Visited a rental firm that hires out warehouse robots for seasonal peaks. They want a low robot that drives beneath a loaded rack, lifts it and carries it away. Expect 200 a year. Their units go to a new hall every few weeks, with new staff who drive them into things and overlook maintenance.

**The racks.** They take 1,200 x 800 pallets and weigh up to 2,000 kg loaded. The load is even, with its centre up to 0.9 m above the floor. The underside is at 370 mm, with 900 mm clear between the legs. Some racks touch the robot only at its two ends. Their feet must clear the floor by 20 mm, within 10 s. The robot may be 1,350 mm long.

**Driving.** At least 1 m/s laden. Aisles are tight, so it must also run sideways without turning the rack. Floors are dry concrete with dust and film scraps, 5 mm sills and short 5 % ramps. Once braking starts it must stop within 0.8 m. People walk in the same aisles, so ISO 3691-4 applies. Each hall has code labels on the floor and under every rack's middle.

**Power.** 48 V, and an eight-hour shift at 300 W on average. It must recharge with nobody present, and also from the hire firm's 48 V plug-in chargers.

**Handling.** It travels on a van's tail lift, so 450 kg at most, and is craned in the depot. One fitter must be able to change the battery in the hall without raising the robot. A failed wheel drive must come out without dismantling the lift. A unit with a flat battery must be movable by towing.

**Our side.** We build welded and machined handling equipment. At this volume we don't cut hardened moulds for large parts, and our assembly crew is small, so units should be built up on the bench.

# The design

The rack sets the height. Its underside is at 370 mm, so I aim for 345 lowered and a stroke of 60. Raised, the top stands at 405 and lifts the rack 35 mm, from which I must subtract whatever the suspension and the deck give. Robot and load together come to 2,350 kg, or 23 kN, with the robot guessed at 350 kg.

**Running sideways under two tonnes**

Mecanum wheels would run sideways, but each would put 5.8 kN on one or two slim rollers, which a 5 mm sill catches. A single steered wheel scrubs when it turns at rest and needs a steering motor as well. I choose two swivelling modules, 640 mm apart on the centre line, each with two driven wheels on a 240 mm track. The difference between the two wheels steers the module. It swings ±135°, so 90° for sideways travel lies well inside its stops. Four swivel casters at the corners carry the rest.

Accelerating at 0.3 m/s² against 2 % rolling resistance takes 2,350 x (0.3 + 0.2) = 1.2 kN, or 22 N m at each 150 mm wheel. A 500 W servo on a 20:1 right-angle gearbox gives 28 N m steadily and 70 at peak. At 3,000 rpm the wheel turns at 150 rpm, which is 1.18 m/s.

The wheel must not hang on the gearbox. At 2.55 kN, 22.8 mm out from its shoulder, the gearbox's 14 mm shaft would bend at 216 MPa, back and forth with every turn. So each wheel has a hub in its own double-row bearing, 25 x 52 x 20.6, whose middle lies only 5.7 mm from the wheel's. The shaft then carries only torque.

**Keeping grip at every load**

With rigid casters, only springs could press the drive wheels down, and never with more than the empty weight of 3.4 kN, or the casters would lift. At a friction of 0.6 that grips with 2.1 kN. I estimate that a laden robot needs 3.3 kN to climb a square 5 mm sill. So the casters are sprung too, and the modules take a share of the payload.

Each module slides on two 30 mm shafts, 12 mm up and 10 down. Two coil springs hold it down when empty. From 0.5 mm up, two rubber buffers of 450 N/mm each join in. A caster gives 638 N/mm. Laden, the chassis sinks 4.6 mm: a module carries about 1.25 + 0.94 x 4.1 = 5.1 kN and a caster 0.35 + 0.64 x 4.6 = 3.3 kN. Grip is then 2 x 5.1 x 0.6 = 6.1 kN. The sliding sleeves run from 52 to 166 mm above the floor, so the axle at 75 lies within their length and the wheels' pull doesn't bind them. Below the slide, a rocker keeps both wheels on the floor.

A crossed roller bearing, 165 mm across, holds each module under a ribbed steel seat. Looped cables would wind through 270° beside springs and wheels, so a bought slip ring passes the motor leads. A geared encoder reads the angle.

**Raising the deck**

A scissor is flat, but at 10° its actuator needs 20.5 / tan 10° = 116 kN, and it fills the middle of the robot. Four separate lifting motors would tilt the rack if one lagged. I use four ball-screw jacks, 32 x 5, joined by shafts to one 750 W servo at 25:1 overall. Each takes 20.5 / 4 = 5.1 kN against a rating of 18.8. The deck rises at 3,000 / 25 x 5 = 600 mm/min, or 10 mm/s. Ball screws run back, so the motor's brake holds: 20,500 x 0.005 / (2π x 25) = 0.65 N m of its 3.2.

The jacks shouldn't take side loads. Four 30 mm guide shafts in plain bushes do that, and the frame rests on a small land on each lift column, where it can rock. The deck is 15 mm aluminium on a welded S355 frame. For racks that touch only its ends, the two long beams run out to 800 mm. I estimate 220 MPa there, against 355 at yield. Fatigue at the welds has yet to be worked out.

**Frame and skin**

The chassis is laser-cut S235 plate: a 10 mm base with 8 mm girders that rise to towers under the module seats and arch over the casters. Tabs and slots locate the plates for welding. Welding pulls them out of true, so the seat pads start at 15 mm and are faced to 12 afterwards, with the guide seats bored in the same frame. The gear cases stand on cone washers, whose seats are drilled to one plane.

Hubs, columns and pins are turned from C45, and the drive modules' blocks milled from aluminium. Tyres are polyurethane moulded on grooved aluminium cores. The end shells are vacuum-formed ABS, which needs only a simple tool and asks for 1.2° of draft. Steel skirts and side panels, 1.5 mm thick, cover the places that get kicked, and a switching rubber edge runs round the foot.

**Power, eyes and wiring**

A 48 V, 50 Ah lithium iron phosphate pack holds 2,400 Wh. An inductive receiver faces the floor, because open contacts would collect film and dust. A socket takes the plug-in charger. Two 270° laser scanners at opposite corners look out all round, except for a wedge close to each end, up to 50 mm deep, which is left to the rubber edge. One camera reads the rack's label through a slot in the deck, another reads the floor.

Every protective stop is a monitored ramp, after which the brakes close. Ahead it is 1.2 m/s² and takes 1.18² / 2.4 = 0.58 m; sideways it is 0.8 m/s², from 1 m/s at most. On the level the stop's energy, under 1.7 kJ, goes into a brake chopper rated at 5 kJ. Down a 5 % ramp it starts at 2,350 x (1.2 + 0.5 - 0.2) x 1.18 = 4.2 kW less losses, over the chopper's 3, so I must work out what a full battery can take. Power units stand on a lower tray, controls on a shelf above, and wheel drivers on the module seats.

**Building and mending**

The welded chassis gets its casters first, then the lift lines, which are coupled on the bench. Guides and power tray follow. Each module is built under its seat and lowered in whole. Shelf, battery, shells and covers come next, then bellows, frame and deck.

The battery slides out on rails behind one side panel. With the robot hoisted by four M10 threads under the deck's round window, unplugging the motors, clamping the springs and removing two stop discs lets a module's wheel drive drop out below. Trestles must carry the chassis before anyone reaches beneath.

**Against the brief**

- Payload of 2,000 kg: met by the ratings, 5.1 of 18.8 kN on a jack and 3.3 of 9.8 on a caster; the end-bearing case is to be tested once its fatigue is worked out.
- Load centre 0.9 m up: I estimate 8.7 mm of the casters' 12.2 in a sideways stop at 1.2 m/s², and 4.6 + 4.1 x 0.8 / 1.2 = 7.3 at the gentler 0.8; to be tested.
- Under the rack: met, 345 mm high of 370 and 818 wide of 900.
- Length: met, 1,218 mm of 1,350.
- Feet clear of the floor: met on a level floor at steady speed, 35 less 4.6 of sinking and up to 4 at the deck's ends leaves 26 mm, in 6 s. A sideways stop at 1.2 m/s² would tilt the rack by an estimated 0.9°, which takes another 7 mm at its legs and leaves 19 for a moment, one too few. So sideways it keeps to 1 m/s and brakes at 0.8 m/s², which takes 1 / 1.6 = 0.63 m and leaves 21 mm, only one to spare on estimates, so that case is to be tested. At a ramp's foot the legs lose more, which depends on their places and needs a sum. That ramp lasts 1 / 0.8 = 1.25 s, so the cut-off that closes the brakes after a stop button or the edge is pressed waits 1.3 s.
- Speed: met, 1.18 m/s ahead and 1 sideways.
- Sideways travel: met by the swivel's range.
- Sills: I estimate 3.3 kN ahead and 3.6 sideways, against 3.7 at peak. That is thin, and to be tested.
- Ramps: met for short ones only. 5 % asks 1.6 kN, and the motors give 1.5 steadily, 3.7 at peak.
- Stopping: met where the floor grips, 0.58 m ahead and 0.63 sideways of the 0.8 allowed; to be tested on dust and film.
- ISO 3691-4: missed as drawn. The scanners look out about 280 mm above the floor, over the standard's lying test cylinder, which is 200 mm thick. They must move well below that height, to a place still to be found, as casters fill those corners.
- Label reading: to be tested.
- Eight hours at 300 W: missed in practice on one charge. 2,400 / 300 = 8.0 h holds only for a new pack run flat, so it needs stops on the charging pad. A fifth held back is 480 Wh, half an hour at 1 kW: does the shift allow it?
- Charging unattended and by plug: both provided; to be tested.
- Mass: about 386 kg of 450 by the model's volumes, so met; to be weighed. That is 36 kg over my first guess, which adds 1.5 % to the laden weight and a tenth to the empty one. On rigid casters that would still grip with only 386 x 9.81 x 0.6 = 2,270 N, or 2.3 kN, short of the sill's 3.3.
- Craning, battery change and drive exchange: provided for; to be tested.
- Towing: provided for; to be tested. With a flat battery, the wheel brakes need 24 V at the service port to open, so a portable 24 V pack comes with each unit. With it comes an M16 eye bolt, which screws into a steel boss welded in each end. Laden, a sill asks about 3.3 kN, or 340 kg, all that an M12 eye is rated for; the M16 takes 700. Screwed in, it stands 591 + 62 - 609 = 44 mm out past the rubber edge and would strike a leg first, so a tag on it says to unscrew it before the robot drives again. New staff may overlook that, so it also needs a lock-out, not yet designed.
- Knocks and missed maintenance: not shown. Hub bearings are sealed and bushes need no greasing, but the ball screws' greasing interval must be settled, and a knock at full speed tested.
- Our side: met, no large part needs a hardened mould, and lift lines and modules are built on the bench.

Some weak spots stay open. A load that is also 100 mm off centre would, in a sideways stop, put (1,960 + 2,160) / (2 x 0.229) = 9 kN on each of two casters and close their springs, which stop at 8.1. The gentler sideways ramp makes it (1,960 + 1,440) / 0.458 = 7.4 kN, but the rack then leans about 1.9° and its load moves 30 mm further out, which adds 590 / 0.458 = 1.3 kN and still closes them. So a sticker on each rack tells the loaders to keep the load's centre within 50 mm of the middle, where I estimate 6.3 kN. A sheet of them comes with each unit. I must ask the hire firm whether its loaders can keep to that. If the braking ramp itself fails, the brakes close on the move and lightly laden wheels can skid. A laden robot on a 5 % ramp runs further still: the brakes' 2.7 kN less the slope's 1.2 take 1.18² / (2 x 1.5 / 2.35) = 1.1 m, over the 0.8 allowed. So the wheels need brakes of 3.2 N m instead of 2.5, for 1.18² / (2 x 2.2 / 2.35) = 0.74 m. The scanners' fields must outreach both, still to be measured. A laden deck let down hard squashes its rubber stops by 4 mm, until the nuts land on the jacks. So the controller must slow it before the lower lift switch. The deck's rim stays open above the scanners and the ledge, and the scanners see legs, not hands. So the controller lets the deck sink only while their fields are clear of all but the rack's legs. A thin switching strip under the rim must stop it too. Still to be worked out are its lead, which has to follow the deck's 60 mm of travel out of the bellows, and its input, as the safety controller has no socket left.

**Still to be drawn**

The model that follows doesn't have the lower scanners, the switching strip, the stronger wheel brakes and the towing eye's lock-out yet. All four hold up its release, and so does the hire firm's answer on the shift, which decides whether the pack is large enough.

design.py (build123d, millimetres) builds the pieces and their assembly, and ends with product, the parts list, where each made piece names the folder of its shop programs. Its other words: bodies: what moves as one, the first standing still; joins: how the copies of a body hold; joints: a tree, each at 0 in the pose drawn; stops: copies that meet at the end of a range; couples: gears, screws, belts and cables; rolls: how it runs on the floor; springs: their two ends; cables: drawn only; order: each copy with the way it comes from, and how far; show: about six seconds of the product at work; along: threaded on before the wire is fixed; slings: cloth or cord fast to two bodies; bends: pressed aside as the other moves; carries: the load of its use; yearly: how many are made in a year; spec: the ratings, loads, sizes and flows of such a product; drives: what moves each axis; tools: tool points with their payload. Part 1 of 4:

FILE: design.py
"""Under-ride lifting robot for 2,000 kg: two swivelling two-wheel drive modules, four sprung load casters, a deck on four linked ball-screw jacks."""

import math
from functools import cache

from build123d import *


# ---- Outside ----
SKIN_Z = 57  # lower edge of all covers
HALF_L, HALF_W, CORNER_R = 589, 390, 115  # end shell at its lower edge
END_LEAN = SIDE_LEAN = 1.2  # draft of the forming tool
LEDGE_Z, EDGE_R, SHELL_T, SHELL_X = 262, 8, 3, 208
SHOULDER_X, SHOULDER_ANGLE = 560, 38
LIGHT_Y, LIGHT_L, LIGHT_W, LIGHT_DOWN = 142, 160, 14, 16  # LIGHT_DOWN: along the shoulder's slope
PEEP_ANGLE, PEEP_Z, PEEP_D = 45, 232, 12  # hole through which the scanner's status lamp is seen
SHELL_AIR, LEDGE_AIR = 2, 1  # behind the shell's inner face, which the tool doesn't set, and over its ledge
COVER_T, COVER_R = 1.5, 1.5
PANEL_X, PANEL_WAIST, PANEL_STEP_Z, PANEL_TOP, PANEL_CUT = 243, 233, 229, 303, 10
FOOT_X, FOOT_Z = 450, 95
PANEL_SCREWS = [(s * x, z) for s in (-1, 1) for x, z in ((224, 204), (224, 77), (420, 77))]
STRIP_SCREWS, STRIP_Z = (-199, 0, 199), 285
SKIRT_TIP, SKIRT_BULGE = 437, (449, 130)
SKIRT_RISE = (158, 177, 190, 200, 208, 215, 218)  # height of its edge at even steps round the corner
SKIRT_SCREWS = [(y, z) for y in (-120, 120) for z in (77, 200)]
NECK_X, NECK_Y, NECK_CUT, NECK_TOP = 540, 310, 125, 306.5
BUTTON_Y, BUTTON_Z, CUP_D, CUP_DEEP, CUP_FLOOR, CUP_PCD = 225, 165, 60, 7, 3, 74
BUTTON_HOLE = 22.3  # IEC 60947-5-1
PORT_W, PORT_H, PORT_Z = 90, 54, 172
PORT_SCREWS = [(y, z) for y in (-53, 53) for z in (-20, 20)]
TOW_Z, TOW_D, TOW_L, TOW_THREAD = 90, 36, 59, 30  # the ring of an M16 eye bolt, 63 across, turns clear of the bumper
SCANNER_AT, SCANNER_L, SCANNER_W, SCANNER_Z, SCANNER_H, SCANNER_TOP = (502, 308), 104, 82, 215, 50, 306
SCANNER_HEAD, SCANNER_AHEAD = 82, 10
SCANNER_SCREWS = [(x, y) for x in (-44, 44) for y in (-33, 33)]
BUMPER_H, BUMPER_T, BUMPER_CREASE = 31, 18, 20
DECK_L, DECK_W, DECK_R, DECK_Z, DECK_T, DECK_EDGE = 1134, 732, 85, 325, 15, 0.5
PAD_T, PAD_SEAM, PAD_GAP, PAD_INSET = 5, 300, 2, 1.5
WINDOW_D, WINDOW_T, WINDOW_PCD, SLOT_L, SLOT_W, SIGHT_D = 244, 3, 220, 30, 12, 50
PANE_X, PANE_L, PANE_W, PANE_T, PANE_LAP = -487, 62, 148, 3, 5

# ---- Chassis ----
BASE_Z, BASE_T, BASE_X, BASE_Y, BASE_R = 25, 10, 588, 388, 113
BASE_TOP = BASE_Z + BASE_T
# Each gear case stands on four cone washers, whose seats are drilled to one plane after welding. Each lies 25 or more from girders and seat pads, as room for the drill's holder.
CONE_DRILL, CONE_DEEP, CONE_SLOPE, CONE_D, CONE_PROUD = 18, 0.2, 31, 16, 2  # the slope of a 118 degree point
BED_Z = BASE_TOP + CONE_PROUD
BASE_WINDOW, BASE_WINDOW_Y, GUIDE_WINDOW_W = (-173, 13), 277, 126  # along x, between a jack and a splitter
TAB_L, TAB_H, TAB_PLAY = 30, 8, 0.2  # every welded plate stands with its tabs in slots; the play is each way
GIRDER_TABS, BULKHEAD_TABS, FRAME_TABS, PANEL_TABS = (-160, 160), (-100, 100), (-300, 300), (-130, 130)
RAIL_T, RAIL_H = 3, 30
RAIL_SIDE_SCREWS, RAIL_END_SCREWS, BUMPER_LEAD = (60, 420), (-200, 0, 200), (60, 45)
GIRDER_T, GIRDER_TOP, INNER_Y, OUTER_Y, BULKHEAD_X = 8, 132, 200, 350, 524
HEAVY_T, WALL_T, FRAME_T = 12, 5, 4
LIMITER_L = SHELL_T + SHELL_AIR
WALL_BACK = -LIMITER_L - WALL_T
CASTER_X, CASTER_Y, CASTER_H, CASTER_D, CASTER_W, CASTER_TRAIL, CASTER_ROOM, CASTER_PLATE = 467, 269, 170, 125, 80, 40, 107, 100
CASTER_HINGE, CASTER_HORN, CASTER_SWING = 38, 55.5, 9  # the sprung arm: its hinge ahead of the kingpin, its spring above the hinge, degrees to its stop
CASTER_SPRING_D, CASTER_SPRING_L, CASTER_SPRING_FREE, CASTER_SPRING_RATE = 40, 49.5, 50, 981  # die spring JIS B 5012, brown
CASTER_BUFFER_D, CASTER_BUFFER_BORE, CASTER_BUFFER_RATE = 18, 6.5, 280  # the polyurethane core that damps it
CASTER_DECK_L, CASTER_DECK_TOP = 104, CASTER_H + HEAVY_T
DECK_TABS = [CASTER_X + s * (CASTER_DECK_L - TAB_L) / 2 for s in (-1, 1)]
CASTER_HOLES = [(x, y) for x in (-36, 36) for y in (-36, 36)]
INNER_ARCH_X, OUTER_ARCH_X, HAUNCH, ARCH_TOP, BULKHEAD_Y = 368, 384, 28, 196, 168  # the girders arch over the casters
TOWER_FOOT, TOWER_X, TOWER_END = 215, 306, 374
TOWER_MIDDLE = (TOWER_X + TOWER_END) / 2
PAD_STOCK = 15  # module seats, seat pads and beam pads are faced down from this after welding
SEAT_Z, SEAT_T, SEAT_BACK, SEAT_FRONT, SEAT_Y = 243, 12, -100, 124, 233
SEAT_TOP = SEAT_Z + SEAT_T
RIB_X, RIB_Y, RIB_H, RIB_END_H, RIB_TAPER, RIB_TAB_Y = 57, 106, 46, 10, 30, 88  # two ribs stand over the slewing bearing's outer ring
SEAT_SCREWS = [(TOWER_MIDDLE + x, 220) for x in (-24, 24)]
STAND_BACK, STAND_FOOT, STAND_FOOT_SCREWS = 62, 30, [(-82, y) for y in (-18, 18)]  # in the scanner's frame
TRAY_T, TRAY_X, TRAY_WAIST, TRAY_SCREW_X = 3, 192, 140, 182
TRAY_TOP = GIRDER_TOP + TRAY_T
SHELF_X, SHELF_Y, SHELF_T = 245, 205, 3
SHELF_TOP = SEAT_TOP + SHELF_T
SHELF_SCREWS = [(x, y) for x in (-234, 234) for y in (-95, 95)]
CABLE_WAY, MOTOR_WAY, TRIM_T, TRIM_LAP = (80, 60, 15), (54, 30, 10), 1.5, 4  # ways: length, width, corner
TRAY_WAY_AT, MOTOR_WAY_AT, SHELF_WAYS = (-85, 8), (-59, 180), [(-95, 20), (95, 10)]
PILLAR_AT, SEAT_DOWEL_AT, SEAT_DOWEL, DOWEL_L, DOWEL_IN = (410, 200), (TOWER_MIDDLE, 220), 8, 16, 7
LID_SCREWS = [(sx * PILLAR_AT[0], sy * PILLAR_AT[1]) for sx in (-1, 1) for sy in (-1, 1)]

# ---- Drive module ----
MODULE_X, MODULE_ROOM, SWIVEL_RANGE, BUMP, DROOP, ROCK = 320, 196, 135, 12, 10, 3
WHEEL_D, WHEEL_W, TRACK, CORE_D, CORE_BORE, CORE_WEB, WHEEL_PCD = 150, 50, 240, 135, 123, 7, 52
AXLE_Z = WHEEL_D / 2
CORE_GROOVES, CORE_GROOVE_W, CORE_GROOVE_D = (-12, 12), 4, 131  # the tyre is keyed into these, and into the knurl between them
BOX_X, BOX_Y, BOX_T, BOX_BOTTOM, BOX_TOP, BLOCK_H, SKID_T = 52, 80, 10, 20, 146, 28, 14
BLOCK_SCREWS, SKID_SCREWS = (-34, 34), (-38, 38)
GEARBOX, GEARBOX_PILOT, GEARBOX_PCD, MOTOR_Y, MOTOR_FROM, MOTOR_TO = 80, 44, 86, 41, 55, 175
HOUSING_PILOT, SPIGOT_L, SHAFT_PLAY = 50, 16, 0.05  # the gearbox's spigot centres in the bearing housing itself
SHAFT_D, KEY_W, KEY_L, WHEEL_KEY_L, KEY_DEEP = 14, 5, 20, 36, 3  # DIN 6885
HUB_BEARING = (25, 52, 20.6)  # 3205-2RS
HUB_BEARING_Y, HOUSING_D, HOUSING_FLANGE, HOUSING_FLANGE_T, RING_T, RING_PCD = 104, 74, 100, 8, 4, 63
HUB_END, HUB_FLANGE, HUB_FLANGE_T, HUB_PILOT = 98, 70, 8, 30
SHAFT_FLOAT = 0.8  # each way: the hub's own bearing locates it, and the gearbox takes no thrust
ROCKER_Z, ROCKER_PIN, ROCKER_PIN_IN, ROCKER_PIN_OUT, COLLAR_D, COLLAR_T = 134, 16, 24, 18, 24, 3
ROCKER_BUSH = (16, 22, 16, 28)  # bore, outside, length, flange
LUG_T, LUG_W, LUG_BOTTOM, LUG_SCREW_Y, BUSH_FLANGE_T, LUG_PLAY = 18, 56, 119, 20, 3, 0.3
LUG_X = BOX_X + COLLAR_T + LUG_PLAY + BUSH_FLANGE_T
CRADLE_Z, CRADLE_T, CRADLE_X, CRADLE_Y = 150, 10, 80, 76
# The float slides on two shafts in the corners that the motors leave free. Its sleeves reach below the axle, so that the wheels' pull doesn't bind it.
FLOAT_X, FLOAT_Y, EAR_R, FLOAT_Z = 120, 60, 28, 42  # FLOAT_Z: the shafts' lower ends
FLOAT_SHAFTS = [(FLOAT_X, -FLOAT_Y), (-FLOAT_X, FLOAT_Y)]
FLOAT_BUSH = (30, 34, 20)  # bore, outside, length
SLEEVE_D, SLEEVE_NECK, SLEEVE_BORE = 48, 42, 32
SWIVEL_Z, SWIVEL_T = 202, 12
# Each shaft is pressed one diameter deep into a socket welded in the swivel plate. The peak pull, 190 N m there, presses on it with 42 MPa, and the fit with 54.
SOCKET_D, SOCKET_NECK, SOCKET_L, SOCKET_DEEP, SOCKET_PRESS, SOCKET_BEVEL = 43, 40, 36, 30, 0.03, 4  # the seat is bored to the ground shaft's measured size, less the press
SOCKET_Z = SWIVEL_Z + SWIVEL_T - SOCKET_L
FLOAT_L = SOCKET_Z + SOCKET_DEEP - FLOAT_Z
SPRING_Z = CRADLE_Z + CRADLE_T
SPRING_L = SWIVEL_Z - SPRING_Z
SPRING_WIRE, SPRING_D, SPRING_COILS, SPRING_FREE = 4.8, 54, 2.5, 70  # 18 N/mm: 510 N each as drawn, 330 N at full droop; solid at 26.4
LOAD_BUFFER_D, LOAD_BUFFER_H, LOAD_BUFFER_STUD, LOAD_BUFFER_PLATE, LOAD_BUFFER_RATE = 60, 40, 28, 2.5, 450
BUFFER_SHIM_T = 1.5  # chosen so that the buffers join the springs 0.5 mm up
LOAD_BUFFER_X, LOAD_BUFFER_Y, LOBE_R = 88, 71, LOAD_BUFFER_D / 2 + 1
LOAD_BUFFERS = [(LOAD_BUFFER_X, LOAD_BUFFER_Y), (-LOAD_BUFFER_X, -LOAD_BUFFER_Y)]
SLEW_BORE, SLEW_D, SLEW_H, SLEW_PITCH, SLEW_INNER_PCD, SLEW_OUTER_PCD, SLEW_HOLES, SLEW_SINK = 80, 165, 22, 124, 97, 148, 10, 4
SLEW_Z = SEAT_Z + SLEW_SINK - SLEW_H
GEAR_MODULE, GEAR_TEETH, PINION_TEETH, GEAR_W, BACKLASH, GEAR_BORE, GEAR_PILOT = 2, 80, 20, 10, 0.15, 60, 70
GEAR_Z = SWIVEL_Z + SWIVEL_T
ENCODER_X = GEAR_MODULE * (GEAR_TEETH + PINION_TEETH) / 2
ENCODER_SHAFT, ENCODER_PILOT, ENCODER_HOLES = 10, 26, [(0, y) for y in (-25, 25)]
PINION_Z, PINION_W, PINION_HUB, PINION_H, PINION_RECESS = GEAR_Z + 1, 8, 22, 22, (14, 6)  # washer and screw lie in the recess: diameter, depth
PINION_KEY, PINION_KEY_L, PINION_KEYWAY_TO, PINION_WASHER = 3, 12, 6.4, (4.3, 12, 1)  # DIN 6885, ISO 7093
STOP_R, STOP_D, STOP_L = 108, 20, 20
STOP_ANGLE = 180 - SWIVEL_RANGE - math.degrees(2 * math.asin(STOP_D / 2 / STOP_R))
MOTOR_PLUGS = [(108, 11, 14), (108, 29, 12)]  # x, y, diameter: power and brake, encoder
# The slip ring hangs from the seat into the steering gear's bore, whose keyway takes the lug of its rotor.
SLIP_D, SLIP_TOP, SLIP_FLANGE, SLIP_FLANGE_T, SLIP_PCD, SLIP_WAY = 56, 300, 76, 4, 84, 57
SLIP_ROTOR_D, SLIP_ROTOR_Z, SLIP_ROTOR_H, SLIP_LUG_W, SLIP_LUG_R, SLIP_LUG_ANGLE = 52, 212, 10, 8, 33, 72
SLIP_LEAD_X, SLIP_LEAD_Z, SLIP_LEAD_R = 12, 290, 15  # the stator's leads, and the circle of the rotor's

# ---- Lift ----
STROKE, LEAD, JACK_RATIO = 60, 5, 2.5
JACK_X, JACK_Y, LINE_Z, CROSS_X = 235, 265, BED_Z + 42, 75
GEAR_CASE, CASE_FOOT, CASE_FOOT_T, STUB, COUPLING_D, COUPLING_L, COUPLING_GAP = 72, (110, 84), 12, 78, 40, 50, 4
INPUT_STUB = 90  # a splitter's input reaches through the girder, so that a key gets at both screws of its coupling
REDUCER_Y = JACK_Y - INPUT_STUB - COUPLING_GAP - STUB
CASE_HOLES = [(x, y) for x in (-45, 45) for y in (-32, 32)]
JACK_TOP, SCREW_D, SCREW_TOP = 126, 32, 243
NUT_TOP, NUT_D, NUT_L, NUT_FLANGE, NUT_FLANGE_T, NUT_PCD, NUT_TURN = 182, 50, 52, 80, 12, 65, 22.5  # turned so that the lower lift switch looks between two screw heads
NUT_HOLES = [(NUT_PCD / 2 * math.cos(math.radians(a)), NUT_PCD / 2 * math.sin(math.radians(a))) for a in (0, 45, 135, 180, 225, 315)]
COLUMN_D, COLUMN_BORE, COLUMN_SCREWS, SHIM_T = 48, 36, (-12, 12), 1
# The frame bears on a small land on each column and can rock there; two shoulder screws with 1 mm of end play hold the column and keep it from turning.
LAND_D, LAND_H, SHOULDER_SCREW = 10, 2, (10, 20, 8, 13)  # ISO 7379: shoulder and its length, thread and its length
SIDE_SHAFT_L = JACK_X + CROSS_X - 2 * (STUB + COUPLING_GAP)
CROSS_SHAFT_L = JACK_Y + REDUCER_Y - STUB - INPUT_STUB - 2 * COUPLING_GAP
GUIDE_X, GUIDE_D, GUIDE_BUSH, GUIDE_BUSH_L, GUIDE_FLANGE, GUIDE_SQUARE, GUIDE_FLANGE_T, GUIDE_PCD, GUIDE_PLAY = TOWER_MIDDLE, 30, 45, 64, 74, 58, 10, 60, 0.1
BUFFER_D, BUFFER_T, DISC_T = 44, 10, 8
BEAM_L, BEAM_W, BEAM_H, BEAM_T, FRAME_PLATE_T = 800, 50, 40, 4, 10  # the beams run out to the bellows, for racks that bear on the deck's ends
BEAM_Z = DECK_Z - FRAME_PLATE_T - BEAM_H
CROSS_BEAM_X, CROSS_BEAM_L, DRAIN_D, DRAIN_Y = 228, 2 * JACK_Y - BEAM_W, 8, 215  # between the columns: under 2,000 kg the deck beams roll 0.8 mrad, half of what the guides' play allows
BEAM_SEAT = BEAM_Z - HEAVY_T  # the faced undersides of the beam pads
GUIDE_Z = SEAT_Z + GUIDE_FLANGE_T - GUIDE_BUSH_L - STROKE - BUFFER_T
GUIDE_L = BEAM_SEAT - GUIDE_Z
FRAME_L, FRAME_W, FRAME_R, DECK_PCD, HOIST_PCD, HOIST_ROOM = 860, 580, 52, 200, 160, 42
END_WINDOW, END_WINDOW_X, SIDE_WINDOW, SIDE_WINDOW_Y = (100, 400, 40), 340, (360, 100, 40), 175  # in the frame plate: length, width, corner
COVER_FROM, COVER_SEAM, COVER_GAP = CROSS_BEAM_X + BEAM_W / 2 + 4, 20, 1  # where an inner cover's top begins, and where its side strips end
CAMERA_PANE_D, LENS_D, LENS_TOP = 62, 28, 328  # the pane clears the lens even when the laden deck squashes its stop rings
BELLOWS_INSET, BELLOWS_R, BELLOWS_FOLD, BELLOWS_WALL, BELLOWS_FOLDS = 4, 50, 10, 3, 5  # from the neck's outline; the wall is measured level
SWITCH_GAP, SWITCH_EARLY = 2, 2  # from the nut's flange, and before each end of the stroke
SWITCH_AT, SWITCH_D, SWITCH_FOOT_SCREWS = (-168, 265), 12, [(22, y) for y in (-14, 14)]

# ---- Electrics ----
BATTERY, BATTERY_Y = (300, 320, 117), -195
BATTERY_FLANGE, BATTERY_FLANGE_Y, BATTERY_SCREW_X = 24, (-158, 75), 163
BATTERY_SCREWS = [(s * BATTERY_SCREW_X, y) for s in (-1, 1) for y in (-150, -40)]
BATTERY_PULL, BATTERY_STOP_Y = 150, -130  # the pack runs out this far, until the slots in its flanges meet two thumb screws
TRACK_L, TRACK_W, TRACK_H, TRACK_LIP, TRACK_PLAY = 88, 34, 11, 18, 0.5  # the lipped rails that it runs in
TRACK_X, TRACK_Y = BATTERY[0] / 2 + BATTERY_FLANGE + TRACK_PLAY, BATTERY_Y - 95  # the foot of the rebate's wall
TRACK_SCREWS = [(7.5, y) for y in (-30, 30)]
IO_BOARD, IO_AT, IO_LIFT = (110, 80), (-140, 130), 8
IO_HOLES = [(x, y) for x in (-50, 50) for y in (-35, 35)]
LED_BOARD, LED_HOLES, LED_THREAD, LED_ROOM, DIFFUSER_H, LENS_H, BOARD_T = (180, 16), [(-84, 0), (84, 0)], 7.5, 7, 11, 3.5, 1.6
FLANGE_T, FLANGE_OUT = 3, 12  # mounting flanges of the bought housings
# Bought housings: length, width, height, screw, and sockets as name: (face, place along it, height or, on the top, place across it, diameter).
UNITS = {
    "Wheel driver": (120, 80, 34, 4, {"motor": ("-y", SLIP_LEAD_X, 20, 14), "encoder": ("-y", -SLIP_LEAD_X, 20, 12),
                                      "power": ("+y", 0, 14, 14), "can in": ("+y", -44, 14, 8), "can out": ("+y", 44, 14, 8), "safety": ("+y", 22, 24, 12)}),
    "Lift driver": (120, 80, 34, 5, {"motor": ("+y", -10, 20, 14), "encoder": ("+y", 12, 20, 12), "power": ("+z", 30, 0, 14), "can in": ("+z", -30, 0, 8), "safety": ("+z", 0, 0, 12)}),
    "Converter": (90, 80, 40, 5, {"in": ("+z", 20, 20, 10), "return": ("+z", -10, 20, 10), **{f"out {k + 1}": ("+z", 16 * k - 32, -20, 8) for k in range(5)}}),
    "Isolator": (100, 56, 44, 5, {"in": ("+z", 35, 0, 16), "out": ("+z", 5, 0, 16), "aux 1": ("+z", -20, 0, 10), "aux 2": ("+z", -38, 0, 8)}),
    "Contactor": (46, 46, 44, 5, {"in": ("+z", 12, 10, 16), "out": ("+z", -12, 10, 16), "coil": ("+z", 0, -14, 8)}),
    "Precharge unit": (46, 40, 26, 5, {"in": ("+z", 12, 10, 8), "out": ("+z", -12, 10, 8), "coil": ("+z", 0, -10, 8)}),
    "Busbar block": (130, 50, 40, 5, {"plus": ("+z", 50, 8, 16), "minus": ("+z", -50, 8, 16), "precharge": ("+z", 26, 12, 8), "return": ("+z", 6, 12, 8), "chopper": ("+z", -24, 12, 14),
                                      "lift": ("+z", 0, -12, 14), **{f"out {k + 1}": ("+z", x, -12, 14) for k, x in enumerate((18, 36, -36, -18))}}),
    "Brake chopper": (90, 56, 36, 5, {"1": ("+z", 20, -10, 14), "alarm": ("+z", 0, -14, 8)}),
    "Main controller": (190, 84, 40, 3, {f"{k + 1}": ("+y", 16 * (k - 5), 12 + 16 * (k % 2), 8) for k in range(11)}),
    "Safety controller": (110, 60, 40, 3, {**{f"{k + 1}": (("-y", "+y")[k // 6], 16 * (k % 6) - 40, 12 + 16 * (k % 2), 8) for k in range(12)}, "monitor": ("-x", -16, 28, 8), "chopper": ("-x", 16, 12, 8)}),
    "Motion monitor": (110, 56, 36, 3, {**{label: ("+y", 18 * k - 36, 12 + 14 * (k % 2), 12) for k, label in enumerate(("drive 4", "drive 3", "lift", "drive 2", "drive 1"))},
                                        **{label: ("-y", 16 * k - 40, 12 + 14 * (k % 2), 8) for k, label in enumerate(("steering 2", "release", "rescue", "24 V", "steering 1", "link"))}}),
    "Network switch": (84, 40, 28, 3, {f"{k + 1}": (("-y", "+y")[k // 4], 18 * (k % 4) - 27, 16, 10) for k in range(8)}),
    "Inertial sensor": (36, 36, 20, 3, {"1": ("-y", 0, 12, 8)}),
    "Deck camera": (44, 44, 30, 3, {"1": ("-y", 0, 16, 10)}),
    "Floor camera": (36, 44, 30, 3, {"1": ("+y", 0, 16, 10)}),
    "Charge receiver": (116, 106, 22, 5, {"1": ("+z", -30, 30, 14)}),
    "Radio": (24, 44, 40, 6, {"1": ("+z", 0, 12, 10)}),
    "Speaker": (24, 50, 56, 6, {"1": ("+y", 0, 40, 8)}),
}
# Elbow plugs on the battery's flanks, a hand's reach behind the side panel: side, height, diameter.
BATTERY_PLUGS = {"plus": (1, 100, 16), "socket": (1, 60, 14), "minus": (-1, 100, 16), "receiver": (-1, 66, 14), "can": (-1, 44, 8)}
ELBOW_OUT, ELBOW_Y = 11, -115
IO_PLUGS = {"24 V": (-36, -32), "link": (-12, -32), "speaker": (12, -32), "bottom": (34, -32), "top": (46, 0), **{f"light {k + 1}": (24 * k - 36, 32) for k in range(4)}}
LIFT_PLUGS = [(145, 14), (123, 12)]  # along the motor, diameter: power and brake, encoder
LIFT_MOTOR_FROM, LIFT_MOTOR_TO, LED_PLUG = 50, 200, 66
PLUG_L = 12
DRIVER_AT = (0, 150)  # on the seat
TRAY_UNITS = {"Lift driver": [(-60, 92)], "Converter": [(78, 92)], "Isolator": [(110, 335)], "Contactor": [(120, 255), (25, 255)], "Precharge unit": [(105, 170)],
              "Busbar block": [(-65, 335)], "Brake chopper": [(-72, 250)]}
ISOLATOR_NECK, ISOLATOR_HANDLE, ISOLATOR_Z = (32, 29), (30, 9, 12), 24  # its handle stands outside the far side panel
SHELF_UNITS = {"Motion monitor": [(-4, 140)], "Main controller": [(0, -158)], "Safety controller": [(140, 110)], "Network switch": [(152, -70)], "Inertial sensor": [(-165, -60)], "Deck camera": [(0, 0)]}
RECEIVER_AT, RECEIVER_D, RECEIVER_ROOM, CAMERA_ROOM = (-25, -125), 100, 130, 70
SCANNER_PLUGS, DISPLAY_PLUG = [(-20, -11), (-20, 11)], (0, 45, -14 - PLUG_L)
SCANNER_ELBOW, RESCUE_PLUG, STOP_PLUG, BUTTON_PLUG = 15, 30, 40, 28
DISPLAY_HOLES = [(x, y) for x in (-24, 24) for y in (-76, 76)]

# ---- Materials ----
S235, S355, DC01, C45, AL, AL_SHEET, BRASS = "mild steel S235", "structural steel S355", "steel DC01", "steel C45", "aluminium 6061-T6", "aluminium 5052-H32", "brass C360"

# ---- Depths of the blind threads ----
RAIL_THREAD, GIRDER_THREAD, LUG_THREAD, BLOCK_THREAD, SKID_THREAD, RING_THREAD = 7, 9, 17, 22, 12, 8
GUIDE_THREAD = 20

# ---- Metric screws ----
PITCH = {3: 0.5, 4: 0.7, 5: 0.8, 6: 1, 8: 1.25, 10: 1.5, 16: 2}
CLEAR = {3: 3.4, 4: 4.5, 5: 5.5, 6: 6.6, 8: 9, 10: 11}  # ISO 273
CAP_HEAD = {3: 5.5, 4: 7, 5: 8.5, 6: 10, 8: 13, 10: 16}
HEX_KEY = {3: 2.5, 4: 3, 5: 4, 6: 5, 8: 6, 10: 8}
SUNK_HEAD = 2.24  # ISO 10642, times the thread
CLINCH_HOLE = 6.4  # M5
LEAD_IN, PIN_AIR = 0.5, 1.5  # chamfer at the mouth of a seat; room under a pin

LOW = (Align.CENTER, Align.CENTER, Align.MIN)
HIGH = (Align.CENTER, Align.CENTER, Align.MAX)
CUT = Mode.SUBTRACT
WAYS = {"+x": (1, 0, 0), "-x": (-1, 0, 0), "+y": (0, 1, 0), "-y": (0, -1, 0), "+z": (0, 0, 1), "-z": (0, 0, -1)}


def tan(degrees):
    return math.tan(math.radians(degrees))


def polar(r, degrees):
    return r * math.cos(math.radians(degrees)), r * math.sin(math.radians(degrees))


def circle_of(pcd, count, start=0):
    return [polar(pcd / 2, start + 360 * k / count) for k in range(count)]


def quarters(x, y):
    return [(x, y), (x, -y), (-x, y), (-x, -y)]


def mirrored(half):
    """A whole outline from its half at +x, listed from bottom to top."""
    return [*half, *[(-x, y) for x, y in reversed(half)]]


def at(x, y, z, way="+z"):
    """A place whose z axis points that way: out of a hole, toward a screw's head."""
    return Location(Plane((x, y, z), x_dir=(0, 1, 0) if "x" in way else (1, 0, 0), z_dir=WAYS[way]))


def on(points, z, way="+z"):
    return [at(x, y, z, way) for x, y in points]


def bore(places, d, depth):
    with Locations(*places):
        Cylinder(d / 2, depth, align=HIGH, mode=CUT)


def lead_in(places, d):
    with Locations(*places):
        Cone(d / 2, d / 2 + LEAD_IN, LEAD_IN, align=HIGH, mode=CUT)


def pin_holes(places, d, depth):
    """Blind reamed holes, with the drill's point and a lead-in."""
    bore(places, d, depth)
    with Locations(*[p * Pos(0, 0, -depth) for p in places]):
        Cone(0, d / 2, 0.3 * d, align=HIGH, mode=CUT)
    lead_in(places, d)


def tapped(places, d, depth):
    """Blind threads, drilled three pitches deeper."""
    bore(places, d, depth)
    bore(places, round(d - PITCH[d], 1), depth + 3 * PITCH[d])


def sunk(places, d, depth):
    """Clearance holes, countersunk for ISO 10642."""
    bore(places, CLEAR[d], depth)
    with Locations(*places):
        Cone(d / 2, SUNK_HEAD * d / 2, (SUNK_HEAD - 1) * d / 2, align=HIGH, mode=CUT)


def punch(points, d):
    """Round holes in the sketch at hand."""
    with Locations(*points):
        Circle(d / 2, mode=CUT)


def turned(*corners):
    """The half section of a round piece from (diameter, z) corners; a third number chamfers that corner."""
    with BuildSketch(Plane.XZ) as half:
        Polygon(*[(c[0] / 2, c[1]) for c in corners], align=None)
        for d, z, size in [c for c in corners if len(c) == 3]:
            chamfer(half.vertices().sort_by_distance((d / 2, z))[0], size)
    return half.sketch.faces()[0]


def folded(plane, path, t, r):
    """The section of sheet t thick that lies to the left of a path, bent at its corners with inside radius r."""
    points = [Vector(p) for p in path]
    ways = [(b - a).normalized() for a, b in zip(points, points[1:])]
    lefts = [Vector(-w.Y, w.X) for w in ways]
    other = [p + (a + b) * t / (1 + a.dot(b)) for p, a, b in zip(points, [lefts[0], *lefts], [*lefts, lefts[-1]])]
    with BuildSketch(plane) as section:
        Polygon(*points, *reversed(other), align=None)
        for p, q, a, b in zip(points[1:], other[1:], ways, ways[1:]):
            outside, inside = (p, q) if a.cross(b).Z > 0 else (q, p)
            fillet(section.vertices().sort_by_distance(outside)[0], r + t)
            fillet(section.vertices().sort_by_distance(inside)[0], r)
    return section.sketch.faces()[0]


def teeth(count, z):
    """The outline of an involute spur gear, 20 degrees, with a tooth on +x."""
    pitch = GEAR_MODULE * count / 2
    base, root, tip = pitch * math.cos(math.radians(20)), pitch - 1.25 * GEAR_MODULE, pitch + GEAR_MODULE

    def half(r):
        pressure = math.acos(base / max(r, base))
        return math.degrees((math.pi * GEAR_MODULE / 2 - BACKLASH) / 2 / pitch + tan(20) - math.radians(20) - math.tan(pressure) + pressure)

    with BuildSketch(Plane.XY.offset(z)) as outline:
        with BuildLine():
            for k in range(count):
                a, b = 360 * k / count, 360 * (k + 1) / count
                ThreePointArc(*[polar(r, a - half(r)) for r in (root, pitch, tip)])
                Line(polar(tip, a - half(tip)), polar(tip, a + half(tip)))
                ThreePointArc(*[polar(r, a + half(r)) for r in (tip, pitch, root)])
                Line(polar(root, a + half(root)), polar(root, b - half(root)))
        make_face()
    return outline.sketch.faces()[0]


# The leaning faces of the end shell (x along the face, y up it, z outward), its shoulder, and the scanner's diagonal.
SIDE_FACE = Location(Plane((0, -HALF_W, SKIN_Z), x_dir=(1, 0, 0), z_dir=(0, -1, tan(SIDE_LEAN))))
END_FACE = Location(Plane((HALF_L, 0, SKIN_Z), x_dir=(0, 1, 0), z_dir=(1, 0, tan(END_LEAN))))
SHOULDER = Location(Plane((SHOULDER_X, 0, LEDGE_Z), x_dir=(0, 1, 0), z_dir=(tan(SHOULDER_ANGLE), 0, 1)))
LIGHTS = [SHOULDER * Pos(y, -LIGHT_DOWN) for y in (-LIGHT_Y, LIGHT_Y)]
DIAGONAL = Pos(*SCANNER_AT) * Rot(0, 0, 45)
ENDS = [Location(), Rot(0, 0, 180)]


def face_at(face, points, out=0):
    """Places on a leaning face, from distances along it and heights above the floor."""
    return [face * Pos(u, z - SKIN_Z, out) for u, z in points]


def corner_centre(z):
    return HALF_L - CORNER_R - tan(END_LEAN) * (z - SKIN_Z), HALF_W - CORNER_R - tan(SIDE_LEAN) * (z - SKIN_Z)


# ======== Covers ========
@cache
def walls(inset, x0, z0, z1):
    """One end of the body inside its leaning walls, from x0 on."""
    def reach(half, lean, z):
        return half - inset / math.cos(math.radians(lean)) - tan(lean) * (z - SKIN_Z)

    with BuildPart() as end:
        with BuildSketch(Plane.XZ):
            Polygon((x0, z0), (reach(HALF_L, END_LEAN, z0), z0), (reach(HALF_L, END_LEAN, z1), z1), (x0, z1), align=None)
        extrude(amount=2 * HALF_W, both=True)
        with BuildSketch(Plane.YZ):
            Polygon(*mirrored([(reach(HALF_W, SIDE_LEAN, z), z) for z in (z0, z1)]), align=None)
        extrude(amount=2 * HALF_L, both=True, mode=Mode.INTERSECT)
        fillet([e for e in end.edges() if e.center().X > SHOULDER_X and e.bounding_box().size.Z > 1], CORNER_R - inset)
    return end.part


@cache
def skin(inset, x0, z0):
    """The same with the ledge, the sloping shoulder and their rounded edges."""
    top, start, run = LEDGE_Z - inset, SHOULDER_X - inset * tan(SHOULDER_ANGLE / 2), 60
    with BuildPart() as end:
        add(walls(inset, x0, z0, top))
        with BuildSketch(Plane.XZ):
            Polygon((start, top), (start + run, top - run * tan(SHOULDER_ANGLE)), (start + run, top), align=None)
        extrude(amount=HALF_W, both=True, mode=CUT)
        fillet([e for e in end.edges() if e.bounding_box().min.Z > PEEP_Z and e.center().X > x0 + 1], EDGE_R - inset)
    return end.part


def neck_outline(inset):
    x, y, cut = NECK_X - inset, NECK_Y - inset, NECK_CUT - inset * (1 - tan(22.5))
    return mirrored([(x - cut, -y), (x, cut - y), (x, y - cut), (x - cut, y)])


def peep_place():
    x, y = corner_centre(PEEP_Z)
    return Pos(x, y, PEEP_Z) * Rot(0, 0, PEEP_ANGLE) * at(CORNER_R + 1, 0, 0, "+x")


def shell_screws():
    near = [(x, z) for x, z in PANEL_SCREWS if x > 0]
    return [*face_at(SIDE_FACE, near), *face_at(ENDS[1] * SIDE_FACE, [(-x, z) for x, z in near]), *face_at(END_FACE, SKIRT_SCREWS)]


SHELL_LAP, SHELL_PLAY, ROUTER_R, TOP_CUT = 5, 1.5, 5, 20
SHELL_HOLE = 9  # for the steel limiters, whose bore leaves the plastic room to grow


def top_opening():
    with BuildSketch(Plane.XY.offset(LEDGE_Z)) as top:
        Polygon(*neck_outline(SHELL_LAP), align=None)
        fillet(top.vertices(), ROUTER_R)
        with Locations(DIAGONAL):
            RectangleRounded(SCANNER_L + 2 * SHELL_PLAY, SCANNER_W + 2 * SHELL_PLAY, ROUTER_R + SHELL_PLAY)
    return top.sketch


def light_slots():
    with BuildSketch(*LIGHTS) as slots:
        SlotOverall(LIGHT_L + 0.6, LIGHT_W + 0.6)
    return slots.sketch


def end_openings():
    with BuildSketch(Plane.YZ.offset(HALF_L)) as openings:
        with Locations((-BUTTON_Y, BUTTON_Z), (BUTTON_Y, BUTTON_Z)):
            Circle(CUP_D / 2 + 4)
        with Locations((0, PORT_Z)):
            RectangleRounded(PORT_W + 8, PORT_H + 8, ROUTER_R)
        with Locations((0, TOW_Z)):
            Circle(TOW_D / 2 + 4)
    return openings.sketch


@cache
def make_end_shell():
    with BuildPart() as shell:
        add(skin(0, SHELL_X, SKIN_Z))
        add(skin(SHELL_T, SHELL_X - 10, SKIN_Z - 10), mode=CUT)
        extrude(top_opening(), -TOP_CUT, mode=CUT)
        extrude(light_slots(), -SHELL_T - 1, mode=CUT)
        extrude(end_openings(), -15, mode=CUT)
        bore([p * Pos(0, 0, 1) for p in shell_screws()], SHELL_HOLE, SHELL_T + 2)
        bore([peep_place()], PEEP_D, SHELL_T + 3)
    return shell.part


@cache
def make_skirt():
    top, steps = SKIRT_RISE[-1], len(SKIRT_RISE) - 1
    cx, cy = corner_centre(SKIRT_RISE[2])
    with BuildPart() as above:  # all that lies over the sweeping edge, at one corner
        for k, z in enumerate(SKIRT_RISE):
            way = polar(1, 90 * k / steps - 90)
            with BuildSketch(Plane((cx, -cy, 0), x_dir=way, z_dir=(way[1], -way[0], 0))):
                with Locations((CORNER_R, z + (k == steps) * 0.01)):
                    Rectangle(20, LEDGE_Z - z, align=(Align.CENTER, Align.MIN))
        loft()
    with BuildPart() as skirt:
        add(walls(-COVER_T, SKIRT_TIP - 5, SKIN_Z, top))
        add(walls(0, SHELL_X, SKIN_Z - 10, LEDGE_Z), mode=CUT)
        add([above.part, mirror(above.part, Plane.XZ, mode=Mode.PRIVATE)], mode=CUT)
        with BuildSketch(Plane.XZ):  # the curve's foot, and the notch for the side panel
            with BuildLine():
                ThreePointArc((SKIRT_TIP, FOOT_Z + 1), SKIRT_BULGE, (cx, SKIRT_RISE[0]))
                Polyline((cx, SKIRT_RISE[0]), (cx, LEDGE_Z), (SHELL_X, LEDGE_Z), (SHELL_X, 0), (FOOT_X + 1, 0), (FOOT_X + 1, FOOT_Z - 7), (FOOT_X - 7, FOOT_Z + 1), (SKIRT_TIP, FOOT_Z + 1))
            make_face()
        extrude(amount=2 * HALF_W, both=True, mode=CUT)
        with BuildSketch(END_FACE * Pos(0, -SKIN_Z)):
            with Locations((-BUTTON_Y, BUTTON_Z), (BUTTON_Y, BUTTON_Z)):
                Circle(CUP_D / 2)
            with Locations((0, PORT_Z)):
                RectangleRounded(PORT_W, PORT_H, 3)
            with Locations(*SKIRT_SCREWS):
                Circle(CLEAR[5] / 2 + 0.5)
            with Locations((0, TOW_Z)):
                Circle(TOW_D / 2 + 1)
        extrude(amount=2 * COVER_T, both=True, mode=CUT)
    return skirt.part


@cache
def make_side_panel():
    c, step = PANEL_CUT, LEDGE_Z + LEDGE_AIR
    with BuildPart() as panel:
        path = [(-HALF_W, SKIN_Z), (tan(SIDE_LEAN) * (step - SKIN_Z) - HALF_W, step), (-NECK_Y, step), (-NECK_Y, PANEL_TOP)]
        extrude(folded(Plane.YZ, path, COVER_T, COVER_R), FOOT_X + 1, both=True)
        with BuildSketch(Plane.XZ):
            Polygon(*mirrored([(FOOT_X, 0), (FOOT_X, FOOT_Z - 8), (FOOT_X - 8, FOOT_Z), (PANEL_WAIST + c, FOOT_Z), (PANEL_WAIST, FOOT_Z + c), (PANEL_WAIST, PANEL_STEP_Z),
                               (PANEL_X, PANEL_STEP_Z + c), (PANEL_X, PANEL_TOP - c), (PANEL_X - 2 * c, PANEL_TOP + c)]), align=None)
        extrude(amount=2 * HALF_W, mode=Mode.INTERSECT)
        bore(face_at(SIDE_FACE, PANEL_SCREWS, 2 * COVER_T), CLEAR[5] + 1, 3 * COVER_T)
        bore([at(x, -NECK_Y - 2 * COVER_T, STRIP_Z, "-y") for x in STRIP_SCREWS], CLEAR[5] + 1, 3 * COVER_T)
    return panel.part


@cache
def make_far_side_panel():
    with BuildPart() as panel:
        add(make_side_panel())
        bore([at(-TRAY_UNITS["Isolator"][0][0], -HALF_W - COVER_T, TRAY_TOP + ISOLATOR_Z, "-y")], ISOLATOR_NECK[0] + 4, 10)
    return panel.part


# The neck's cover is in two halves, whose seams lie behind the side panels. With the deck raised and the bellows' lower cuff peeled off, a half
# comes away after five screws: 45 mm up, then out over its end. That bares its module's drivers, slip ring and encoder, and the control shelf.
COVER_NUTS = [e * at(x, -NECK_Y, STRIP_Z, "-y") for e, side in zip(ENDS, (STRIP_SCREWS[1:], STRIP_SCREWS[:1])) for x in side]


@cache
def make_inner_cover():
    bend, slot = COVER_R + COVER_T, BEAM_W + 6
    corners = [Vector(p) for p in [(COVER_GAP / 2 - COVER_SEAM, bend - NECK_Y), *neck_outline(bend)[:4], (COVER_GAP / 2 + COVER_SEAM, NECK_Y - bend)]]
    with BuildPart() as cover:
        with BuildSketch(Plane.XY.offset(NECK_TOP)):
            Polygon(*corners, (corners[-1].X, 0), (corners[0].X, 0), align=None)
            RectangleRounded(2 * COVER_FROM, 2 * JACK_Y, 3, mode=CUT)  # the deck frame sinks in here
            with Locations((0, -JACK_Y), (0, JACK_Y)):
                RectangleRounded(BEAM_L + 6, slot, 3, mode=CUT)
            punch(LID_SCREWS[2:], CLEAR[6] + 0.4)
        extrude(amount=-COVER_T)
        for a, b in zip(corners, corners[1:]):
            along = (b - a).normalized()
            start, end = a + along * (a != corners[0]), b - along * (b != corners[-1])  # a relief at each corner
            across = Plane(start, x_dir=(along.Y, -along.X, 0), z_dir=-along)
            wall = folded(across, [(bend, LEDGE_Z + LEDGE_AIR + 0.5), (bend, NECK_TOP), (-1, NECK_TOP)], COVER_T, COVER_R)
            extrude(wall, (end - start).length, dir=along)
        bore(COVER_NUTS, CLINCH_HOLE, COVER_T)
    return cover.part


@cache
def make_display_cover():
    with BuildPart() as cover:
        add(make_inner_cover())
        with BuildSketch(Plane.XY.offset(NECK_TOP)):
            with Locations((-PANE_X, 0)):  # display
                RectangleRounded(PANE_L - 4, PANE_W - 12, 2)
                with Locations(*DISPLAY_HOLES):
                    Circle(CLEAR[3] / 2)
        extrude(amount=-COVER_T, mode=CUT)
    return cover.part


def u_band(inner, outer):
    """Half of a band round the base plate, between two distances from its edge."""
    with BuildSketch() as band:
        RectangleRounded(2 * (BASE_X + outer), 2 * (BASE_Y + outer), BASE_R + outer)
        RectangleRounded(2 * (BASE_X + inner), 2 * (BASE_Y + inner), BASE_R + inner, mode=CUT)
        with Locations((0.5, 0)):
            Rectangle(2 * BASE_X, 4 * BASE_Y, align=(Align.MIN, Align.CENTER), mode=Mode.INTERSECT)
    return band.sketch.faces()[0]


def rail_screws(out, z):
    return [*[at(BASE_X + out, y, z, "+x") for y in RAIL_END_SCREWS], *[at(x, s * (BASE_Y + out), z, w) for x in RAIL_SIDE_SCREWS for s, w in ((1, "+y"), (-1, "-y"))]]


@cache
def make_bumper_rail():
    with BuildPart() as rail:
        extrude(u_band(0, RAIL_T), RAIL_H, dir=(0, 0, 1))
        sunk(rail_screws(RAIL_T, BASE_T / 2), 3, RAIL_T)
        bore([at(BASE_X + RAIL_T, BUMPER_LEAD[0], BUMPER_LEAD[1] - BASE_Z, "+x")], 8, RAIL_T)
    return rail.part


@cache
def make_safety_edge():
    with BuildPart() as edge:
        with BuildLine() as path:
            FilletPolyline((0.5, -BASE_Y), (BASE_X, -BASE_Y), (BASE_X, BASE_Y), (0.5, BASE_Y), radius=BASE_R)
        with BuildSketch(Plane.YZ.offset(0.5)) as profile:
            with Locations((-BASE_Y - RAIL_T, 0)):
                Rectangle(BUMPER_T, BUMPER_H, align=(Align.MAX, Align.MIN))
            fillet(profile.vertices().group_by(Axis.X)[0], 9)
            with Locations((-BASE_Y - RAIL_T - BUMPER_T / 2 - 1, BUMPER_H / 2)):  # switching chamber
                SlotOverall(20, 9, rotation=90, mode=CUT)
            with Locations((-BASE_Y - RAIL_T - 4, BUMPER_H)):  # crease between foot and bulb
                Circle(1.2, mode=CUT)
            with Locations((-BASE_Y - RAIL_T - BUMPER_T, BUMPER_CREASE)):  # and along the bulb's face
                Circle(1, mode=CUT)
        sweep(path=path.wire())
    return edge.part


CUP_HOLES, CUP_FLANGE_T = circle_of(CUP_PCD, 3, 90), 6


@cache
def make_button_cup():
    flange, wall = CUP_PCD + 10, CUP_D + 6
    with BuildPart() as cup:
        revolve(turned((BUTTON_HOLE, 0), (wall, 0, 0.5), (wall, CUP_FLOOR + CUP_DEEP - CUP_FLANGE_T), (flange, CUP_FLOOR + CUP_DEEP - CUP_FLANGE_T), (flange, CUP_FLOOR + CUP_DEEP),
                       (CUP_D, CUP_FLOOR + CUP_DEEP, 0.5), (CUP_D, CUP_FLOOR), (BUTTON_HOLE, CUP_FLOOR)), Axis.Z)
        bore(on(CUP_HOLES, CUP_FLOOR + CUP_DEEP), 3, CUP_FLANGE_T)
    return cup.part


@cache
def make_diffuser():
    with BuildPart() as lens:
        with BuildSketch():
            RectangleRounded(LED_BOARD[0], LED_BOARD[1] + 3, 3)
        extrude(amount=-DIFFUSER_H)
        with BuildSketch():
            SlotOverall(LIGHT_L, LIGHT_W)
        extrude(amount=LENS_H)
        with BuildSketch(Plane.XY.offset(-DIFFUSER_H)):  # room for the LEDs
            RectangleRounded(LIGHT_L - 2, LIGHT_W, 3.5)
        extrude(amount=LED_ROOM, mode=CUT)
        tapped(on(LED_HOLES, -DIFFUSER_H, "-z"), 3, LED_THREAD)
    return lens.part


@cache
def make_scanner():
    head, r = SCANNER_TOP - SCANNER_Z, SCANNER_HEAD
    with BuildPart() as scanner:
        with BuildSketch():
            RectangleRounded(SCANNER_L, SCANNER_W, ROUTER_R)
        extrude(amount=SCANNER_H)
        chamfer(scanner.edges().group_by(Axis.Z)[-1], 1)
        with Locations((SCANNER_AHEAD, 0)):
            add(revolve(turned((0, SCANNER_H), (r - 18, SCANNER_H), (r - 18, SCANNER_H + 7), (r - 12, SCANNER_H + 9), (r - 4, head - 12), (r, head - 11), (r, head, 3), (0, head)), Axis.Z, mode=Mode.PRIVATE))
        with Locations((-26, 0, SCANNER_H)):  # the post behind the optics
            Box(24, 30, head - SCANNER_H - 2, align=LOW)
        bore(on(SCANNER_SCREWS, SCANNER_H), CLEAR[4], SCANNER_H)
        bore(on(SCANNER_SCREWS, SCANNER_H), 8, 5)
        with Locations(*on(SCANNER_PLUGS, 0, "-z")):  # elbow plugs for network and safety
            Box(PLUG_L, PLUG_L, SCANNER_ELBOW, align=LOW)
    return scanner.part


# ======== Deck ========
WINDOW_SCREWS = circle_of(WINDOW_PCD, 6)
# Under the round window lie the deck's screws, and four M10 threads in the frame for the eye bolts by which the robot is hoisted
DECK_SCREWS, HOIST_THREADS = circle_of(DECK_PCD, 8, 22.5), circle_of(HOIST_PCD, 4, 45)
WINDOW_SEAT, WINDOW_Z = WINDOW_D + 1, DECK_T - WINDOW_T
PANE_SEAT, PANE_DEEP = CAMERA_PANE_D + 0.6, PANE_T + 0.2


@cache
def make_deck_plate():
    with BuildPart() as deck:
        with BuildSketch():
            RectangleRounded(DECK_L, DECK_W, DECK_R)
            with Locations((PANE_X, 0)):
                RectangleRounded(PANE_L, PANE_W, ROUTER_R, mode=CUT)
            Circle(SIGHT_D / 2, mode=CUT)  # the camera looks through
            punch(HOIST_THREADS, HOIST_ROOM)
        extrude(amount=DECK_T)
        chamfer(deck.faces().sort_by(Axis.Z)[-1].outer_wire().edges(), DECK_EDGE)
        bore([at(0, 0, DECK_T)], WINDOW_SEAT, WINDOW_T)
        sunk(on(DECK_SCREWS, WINDOW_Z), 8, WINDOW_Z)
        bore([at(0, 0, WINDOW_Z)], PANE_SEAT, PANE_DEEP)
        bore(on(WINDOW_SCREWS, WINDOW_Z), 4, WINDOW_Z)
    return deck.part


@cache
def make_round_window():
    with BuildPart() as window:
        with BuildSketch():
            Circle(WINDOW_D / 2)
            RectangleRounded(SLOT_L, SLOT_W, 2, mode=CUT)
        extrude(amount=WINDOW_T)
        sunk(on(WINDOW_SCREWS, WINDOW_T), 4, WINDOW_T)
    return window.part


@cache
def make_camera_pane():  # it closes the deck under the slot
    with BuildPart() as pane:
        Cylinder(CAMERA_PANE_D / 2, PANE_T, align=LOW)
    return pane.part


@cache
def make_window_pane():
    with BuildPart() as pane:
        with BuildSketch():
            RectangleRounded(PANE_L + 2 * PANE_LAP, PANE_W + 2 * PANE_LAP, 5)
        extrude(amount=PANE_T)
    return pane.part


def pad(x0, x1):
    with BuildPart() as rubber:
        with BuildSketch():
            RectangleRounded(DECK_L - 2 * PAD_INSET, DECK_W - 2 * PAD_INSET, DECK_R - PAD_INSET)
            Circle(WINDOW_SEAT / 2, mode=CUT)
            with Locations((PANE_X, 0)):
                RectangleRounded(PANE_L + 2, PANE_W + 2, 3, mode=CUT)
            with Locations(((x0 + x1) / 2, 0)):
                Rectangle(x1 - x0 - PAD_GAP, DECK_W, mode=Mode.INTERSECT)
        extrude(amount=PAD_T)
    return rubber.part


def make_middle_pad():
    return pad(-PAD_SEAM, PAD_SEAM)


def make_end_pad():
    return pad(PAD_SEAM, DECK_L)


def make_window_pad():
    return pad(-DECK_L, -PAD_SEAM)

COLUMN_SCREWS_X = [s * JACK_X + x for s in (-1, 1) for x in COLUMN_SCREWS]
BEAM_SCREWS, BEAM_ACCESS = [*COLUMN_SCREWS_X, -GUIDE_X, GUIDE_X], CAP_HEAD[10] + 3  # along a deck beam


@cache
def make_frame_plate():
    with BuildPart() as plate:
        with BuildSketch() as flat:
            RectangleRounded(FRAME_L, FRAME_W, FRAME_R)
            Circle(SIGHT_D / 2 + 5, mode=CUT)
            with Locations((-END_WINDOW_X, 0), (END_WINDOW_X, 0)):
                RectangleRounded(*END_WINDOW, mode=CUT)
            with Locations((0, -SIDE_WINDOW_Y), (0, SIDE_WINDOW_Y)):
                RectangleRounded(*SIDE_WINDOW, mode=CUT)
            punch(quarters(GUIDE_X, JACK_Y), BEAM_ACCESS)
            with Locations(*quarters(JACK_X, JACK_Y)):
                SlotCenterToCenter(COLUMN_SCREWS[1] - COLUMN_SCREWS[0], BEAM_ACCESS, mode=CUT)
            punch(DECK_SCREWS, 8)
            punch(HOIST_THREADS, 10)
        extrude(amount=FRAME_PLATE_T)
    return plate.part


def hollow_section(length):
    with BuildPart() as beam:
        with BuildSketch(Plane.YZ):
            RectangleRounded(BEAM_W, BEAM_H, 2 * BEAM_T)
            RectangleRounded(BEAM_W - 2 * BEAM_T, BEAM_H - 2 * BEAM_T, BEAM_T, mode=CUT)
        extrude(amount=length / 2, both=True)
    return beam.part


@cache
def make_deck_beam():
    with BuildPart() as beam:
        add(hollow_section(BEAM_L))
        bore([at(x, 0, BEAM_H / 2) for x in BEAM_SCREWS], BEAM_ACCESS, BEAM_T)
        bore([at(x, 0, -BEAM_H / 2, "-z") for x in BEAM_SCREWS], CLEAR[10], BEAM_T)
    return beam.part


DRAINS = [at(x, 0, -BEAM_H / 2, "-z") for x in (-DRAIN_Y, DRAIN_Y)]


@cache
def make_cross_beam():
    with BuildPart() as beam:
        add(hollow_section(CROSS_BEAM_L))
        bore(DRAINS, DRAIN_D, BEAM_T)
    return beam.part


BEAM_PAD_X = (JACK_X + GUIDE_X) / 2
BEAM_PAD_HOLES = [(x - BEAM_PAD_X, 0) for x in BEAM_SCREWS if x > 0]


@cache
def make_beam_pad(thickness=HEAVY_T):  # it takes a column and a guide shaft; all four are faced to one plane after welding
    with BuildPart() as plate:
        with BuildSketch():
            RectangleRounded(GUIDE_X - JACK_X + BEAM_W, BEAM_W, 5)
            punch(BEAM_PAD_HOLES, CLEAR[10])
        extrude(amount=-thickness)
    return plate.part


# ======== Chassis ========
JACKS = [Pos(x, y, BED_Z) for x, y in quarters(JACK_X, JACK_Y)]  # all have their gear on the same side, so all rise together: the two at +x are ordered with the stub at the other end
SPLITTERS = [Pos(CROSS_X, y, BED_Z) * Rot(0, 0, 180 * (y > 0)) for y in (JACK_Y, -JACK_Y)]
REDUCER = Pos(CROSS_X, REDUCER_Y, BED_Z) * Rot(0, 0, 90)
GIRDER_HOLES = [at(x, GIRDER_TOP, GIRDER_T / 2, "+y") for x in (-TRAY_SCREW_X, TRAY_SCREW_X)]
TRAY_SCREWS = [p for y in (INNER_Y, OUTER_Y) for p in quarters(TRAY_SCREW_X, y + GIRDER_T / 2)]


def plan(places, points):
    """Where points of placed pieces lie, seen from above."""
    return [(round(v.X, 4), round(v.Y, 4)) for v in [(place * Pos(*p)).position for place in places for p in points]]


CASE_SEATS = plan([*JACKS, *SPLITTERS, REDUCER], CASE_HOLES)


def unit_holes(name):
    length, width = UNITS[name][:2]
    return [(s * (length + FLANGE_OUT) / 2, y) for s in (-1, 1) for y in ((10 - width / 2, width / 2 - 10) if width > 60 else (0,))]


def units_holes(units):
    return [p for name, spots in units.items() for p in plan([Pos(*s) for s in spots], unit_holes(name))]


def tabs(spots, z):
    """Tabs about a height, in the sketch at hand."""
    with Locations(*[(u, z) for u in spots]):
        Rectangle(TAB_L, 2 * TAB_H)


def slots(points, t, turn=0):
    """Their slots, for a plate t thick."""
    with Locations(*points):
        Rectangle(TAB_L + 2 * TAB_PLAY, t + 2 * TAB_PLAY, rotation=turn, mode=CUT)


@cache
def make_base_blank():
    middle, width = BASE_WINDOW_Y, GUIDE_WINDOW_W
    with BuildPart() as base:
        with BuildSketch():
            RectangleRounded(2 * BASE_X, 2 * BASE_Y, BASE_R)
            punch([(-MODULE_X, 0), (MODULE_X, 0)], 2 * MODULE_ROOM)
            punch(quarters(CASTER_X, CASTER_Y), 2 * CASTER_ROOM)
            for x, y in quarters(1, 1):  # the openings run together
                Polygon(*[(x * u, y * v) for u, v in ((INNER_ARCH_X + 6, 150), (465, 110), (CASTER_X, CASTER_Y), (INNER_ARCH_X + 6, CASTER_Y))][:: x * y], align=None, mode=CUT)
            with Locations(*quarters((TOWER_X + CASTER_X) / 2, middle)):  # under the guides
                Rectangle(CASTER_X - TOWER_X, width, mode=CUT)
            with Locations(*[(sum(BASE_WINDOW) / 2, s * middle) for s in (-1, 1)]):
                RectangleRounded(BASE_WINDOW[1] - BASE_WINDOW[0], width - 30, 20, mode=CUT)
            punch([(0, 0)], CAMERA_ROOM)
            punch([RECEIVER_AT], RECEIVER_ROOM)  # keeps the steel out of the coil's field
            punch(CASE_SEATS, 8)
            punch(units_holes({"Charge receiver": [RECEIVER_AT]}), 5)
            slots(plan(ENDS, [(x, y + GIRDER_T / 2) for x in GIRDER_TABS for y in (INNER_Y, OUTER_Y)]), GIRDER_T)
            slots(plan(ENDS, [(BULKHEAD_X + GIRDER_T / 2, y) for y in BULKHEAD_TABS]), GIRDER_T, 90)
            slots(plan(ENDS, [(x, BASE_Y) for x in FRAME_TABS]), 2 * (BASE_Y - HALF_W - WALL_BACK - 0.3))  # these are open to the edge
            slots(plan(ENDS, [(BASE_X, y) for y in PANEL_TABS]), 2 * (BASE_X - HALF_L - WALL_BACK - 0.3), 90)
        extrude(amount=BASE_T)
        tapped([e * p for e in ENDS for p in rail_screws(0, BASE_T / 2)], 3, RAIL_THREAD)
    return base.part


@cache
def make_base_plate():
    with BuildPart() as base:
        add(make_base_blank())
        bore(on(CASE_SEATS, BASE_T), CONE_DRILL, CONE_DEEP)
        with Locations(*on(CASE_SEATS, BASE_T - CONE_DEEP)):
            Cone(0, CONE_DRILL / 2, CONE_DRILL / 2 * tan(CONE_SLOPE), align=HIGH, mode=CUT)
    return base.part


@cache
def make_case_washer():
    with BuildPart() as washer:
        revolve(turned(*[(d, (d - CONE_DRILL) / 2 * tan(CONE_SLOPE) - CONE_DEEP) for d in (CLEAR[8], CONE_D)], (CONE_D, CONE_PROUD), (CLEAR[8], CONE_PROUD)), Axis.Z)
    return washer.part


def girder(arch, end, line_holes, hole):
    """It rises to a tower under each seat pad, and arches over each caster, whose deck bears up into two notches."""
    top = SEAT_Z - HEAVY_T
    with BuildPart() as plate:
        with BuildSketch():
            Polygon(*mirrored([(arch, BASE_TOP), (arch, CASTER_H - HAUNCH), (arch + HAUNCH, CASTER_H), (end, CASTER_H), (end, ARCH_TOP), (TOWER_END, top), (TOWER_X, top), (TOWER_FOOT, GIRDER_TOP)]), align=None)
            tabs(GIRDER_TABS, BASE_TOP)
            tabs((-TOWER_MIDDLE, TOWER_MIDDLE), top)
            with Locations(*[(s * x, CASTER_H) for x in DECK_TABS for s in (-1, 1)]):
                Rectangle(TAB_L + 2 * TAB_PLAY, 2 * HEAVY_T, mode=CUT)
            punch([(x, LINE_Z) for x in line_holes], hole)
            with Locations((-TOWER_X - 10, GIRDER_TOP), (TOWER_X + 10, GIRDER_TOP)):  # ways for the cables
                SlotOverall(80, 40, rotation=90, mode=CUT)
        extrude(amount=GIRDER_T)
        tapped(GIRDER_HOLES, 4, GIRDER_THREAD)
    return plate.part


@cache
def make_inner_girder():
    return girder(INNER_ARCH_X, BULKHEAD_X, (-CROSS_X, CROSS_X), COUPLING_D + 8)
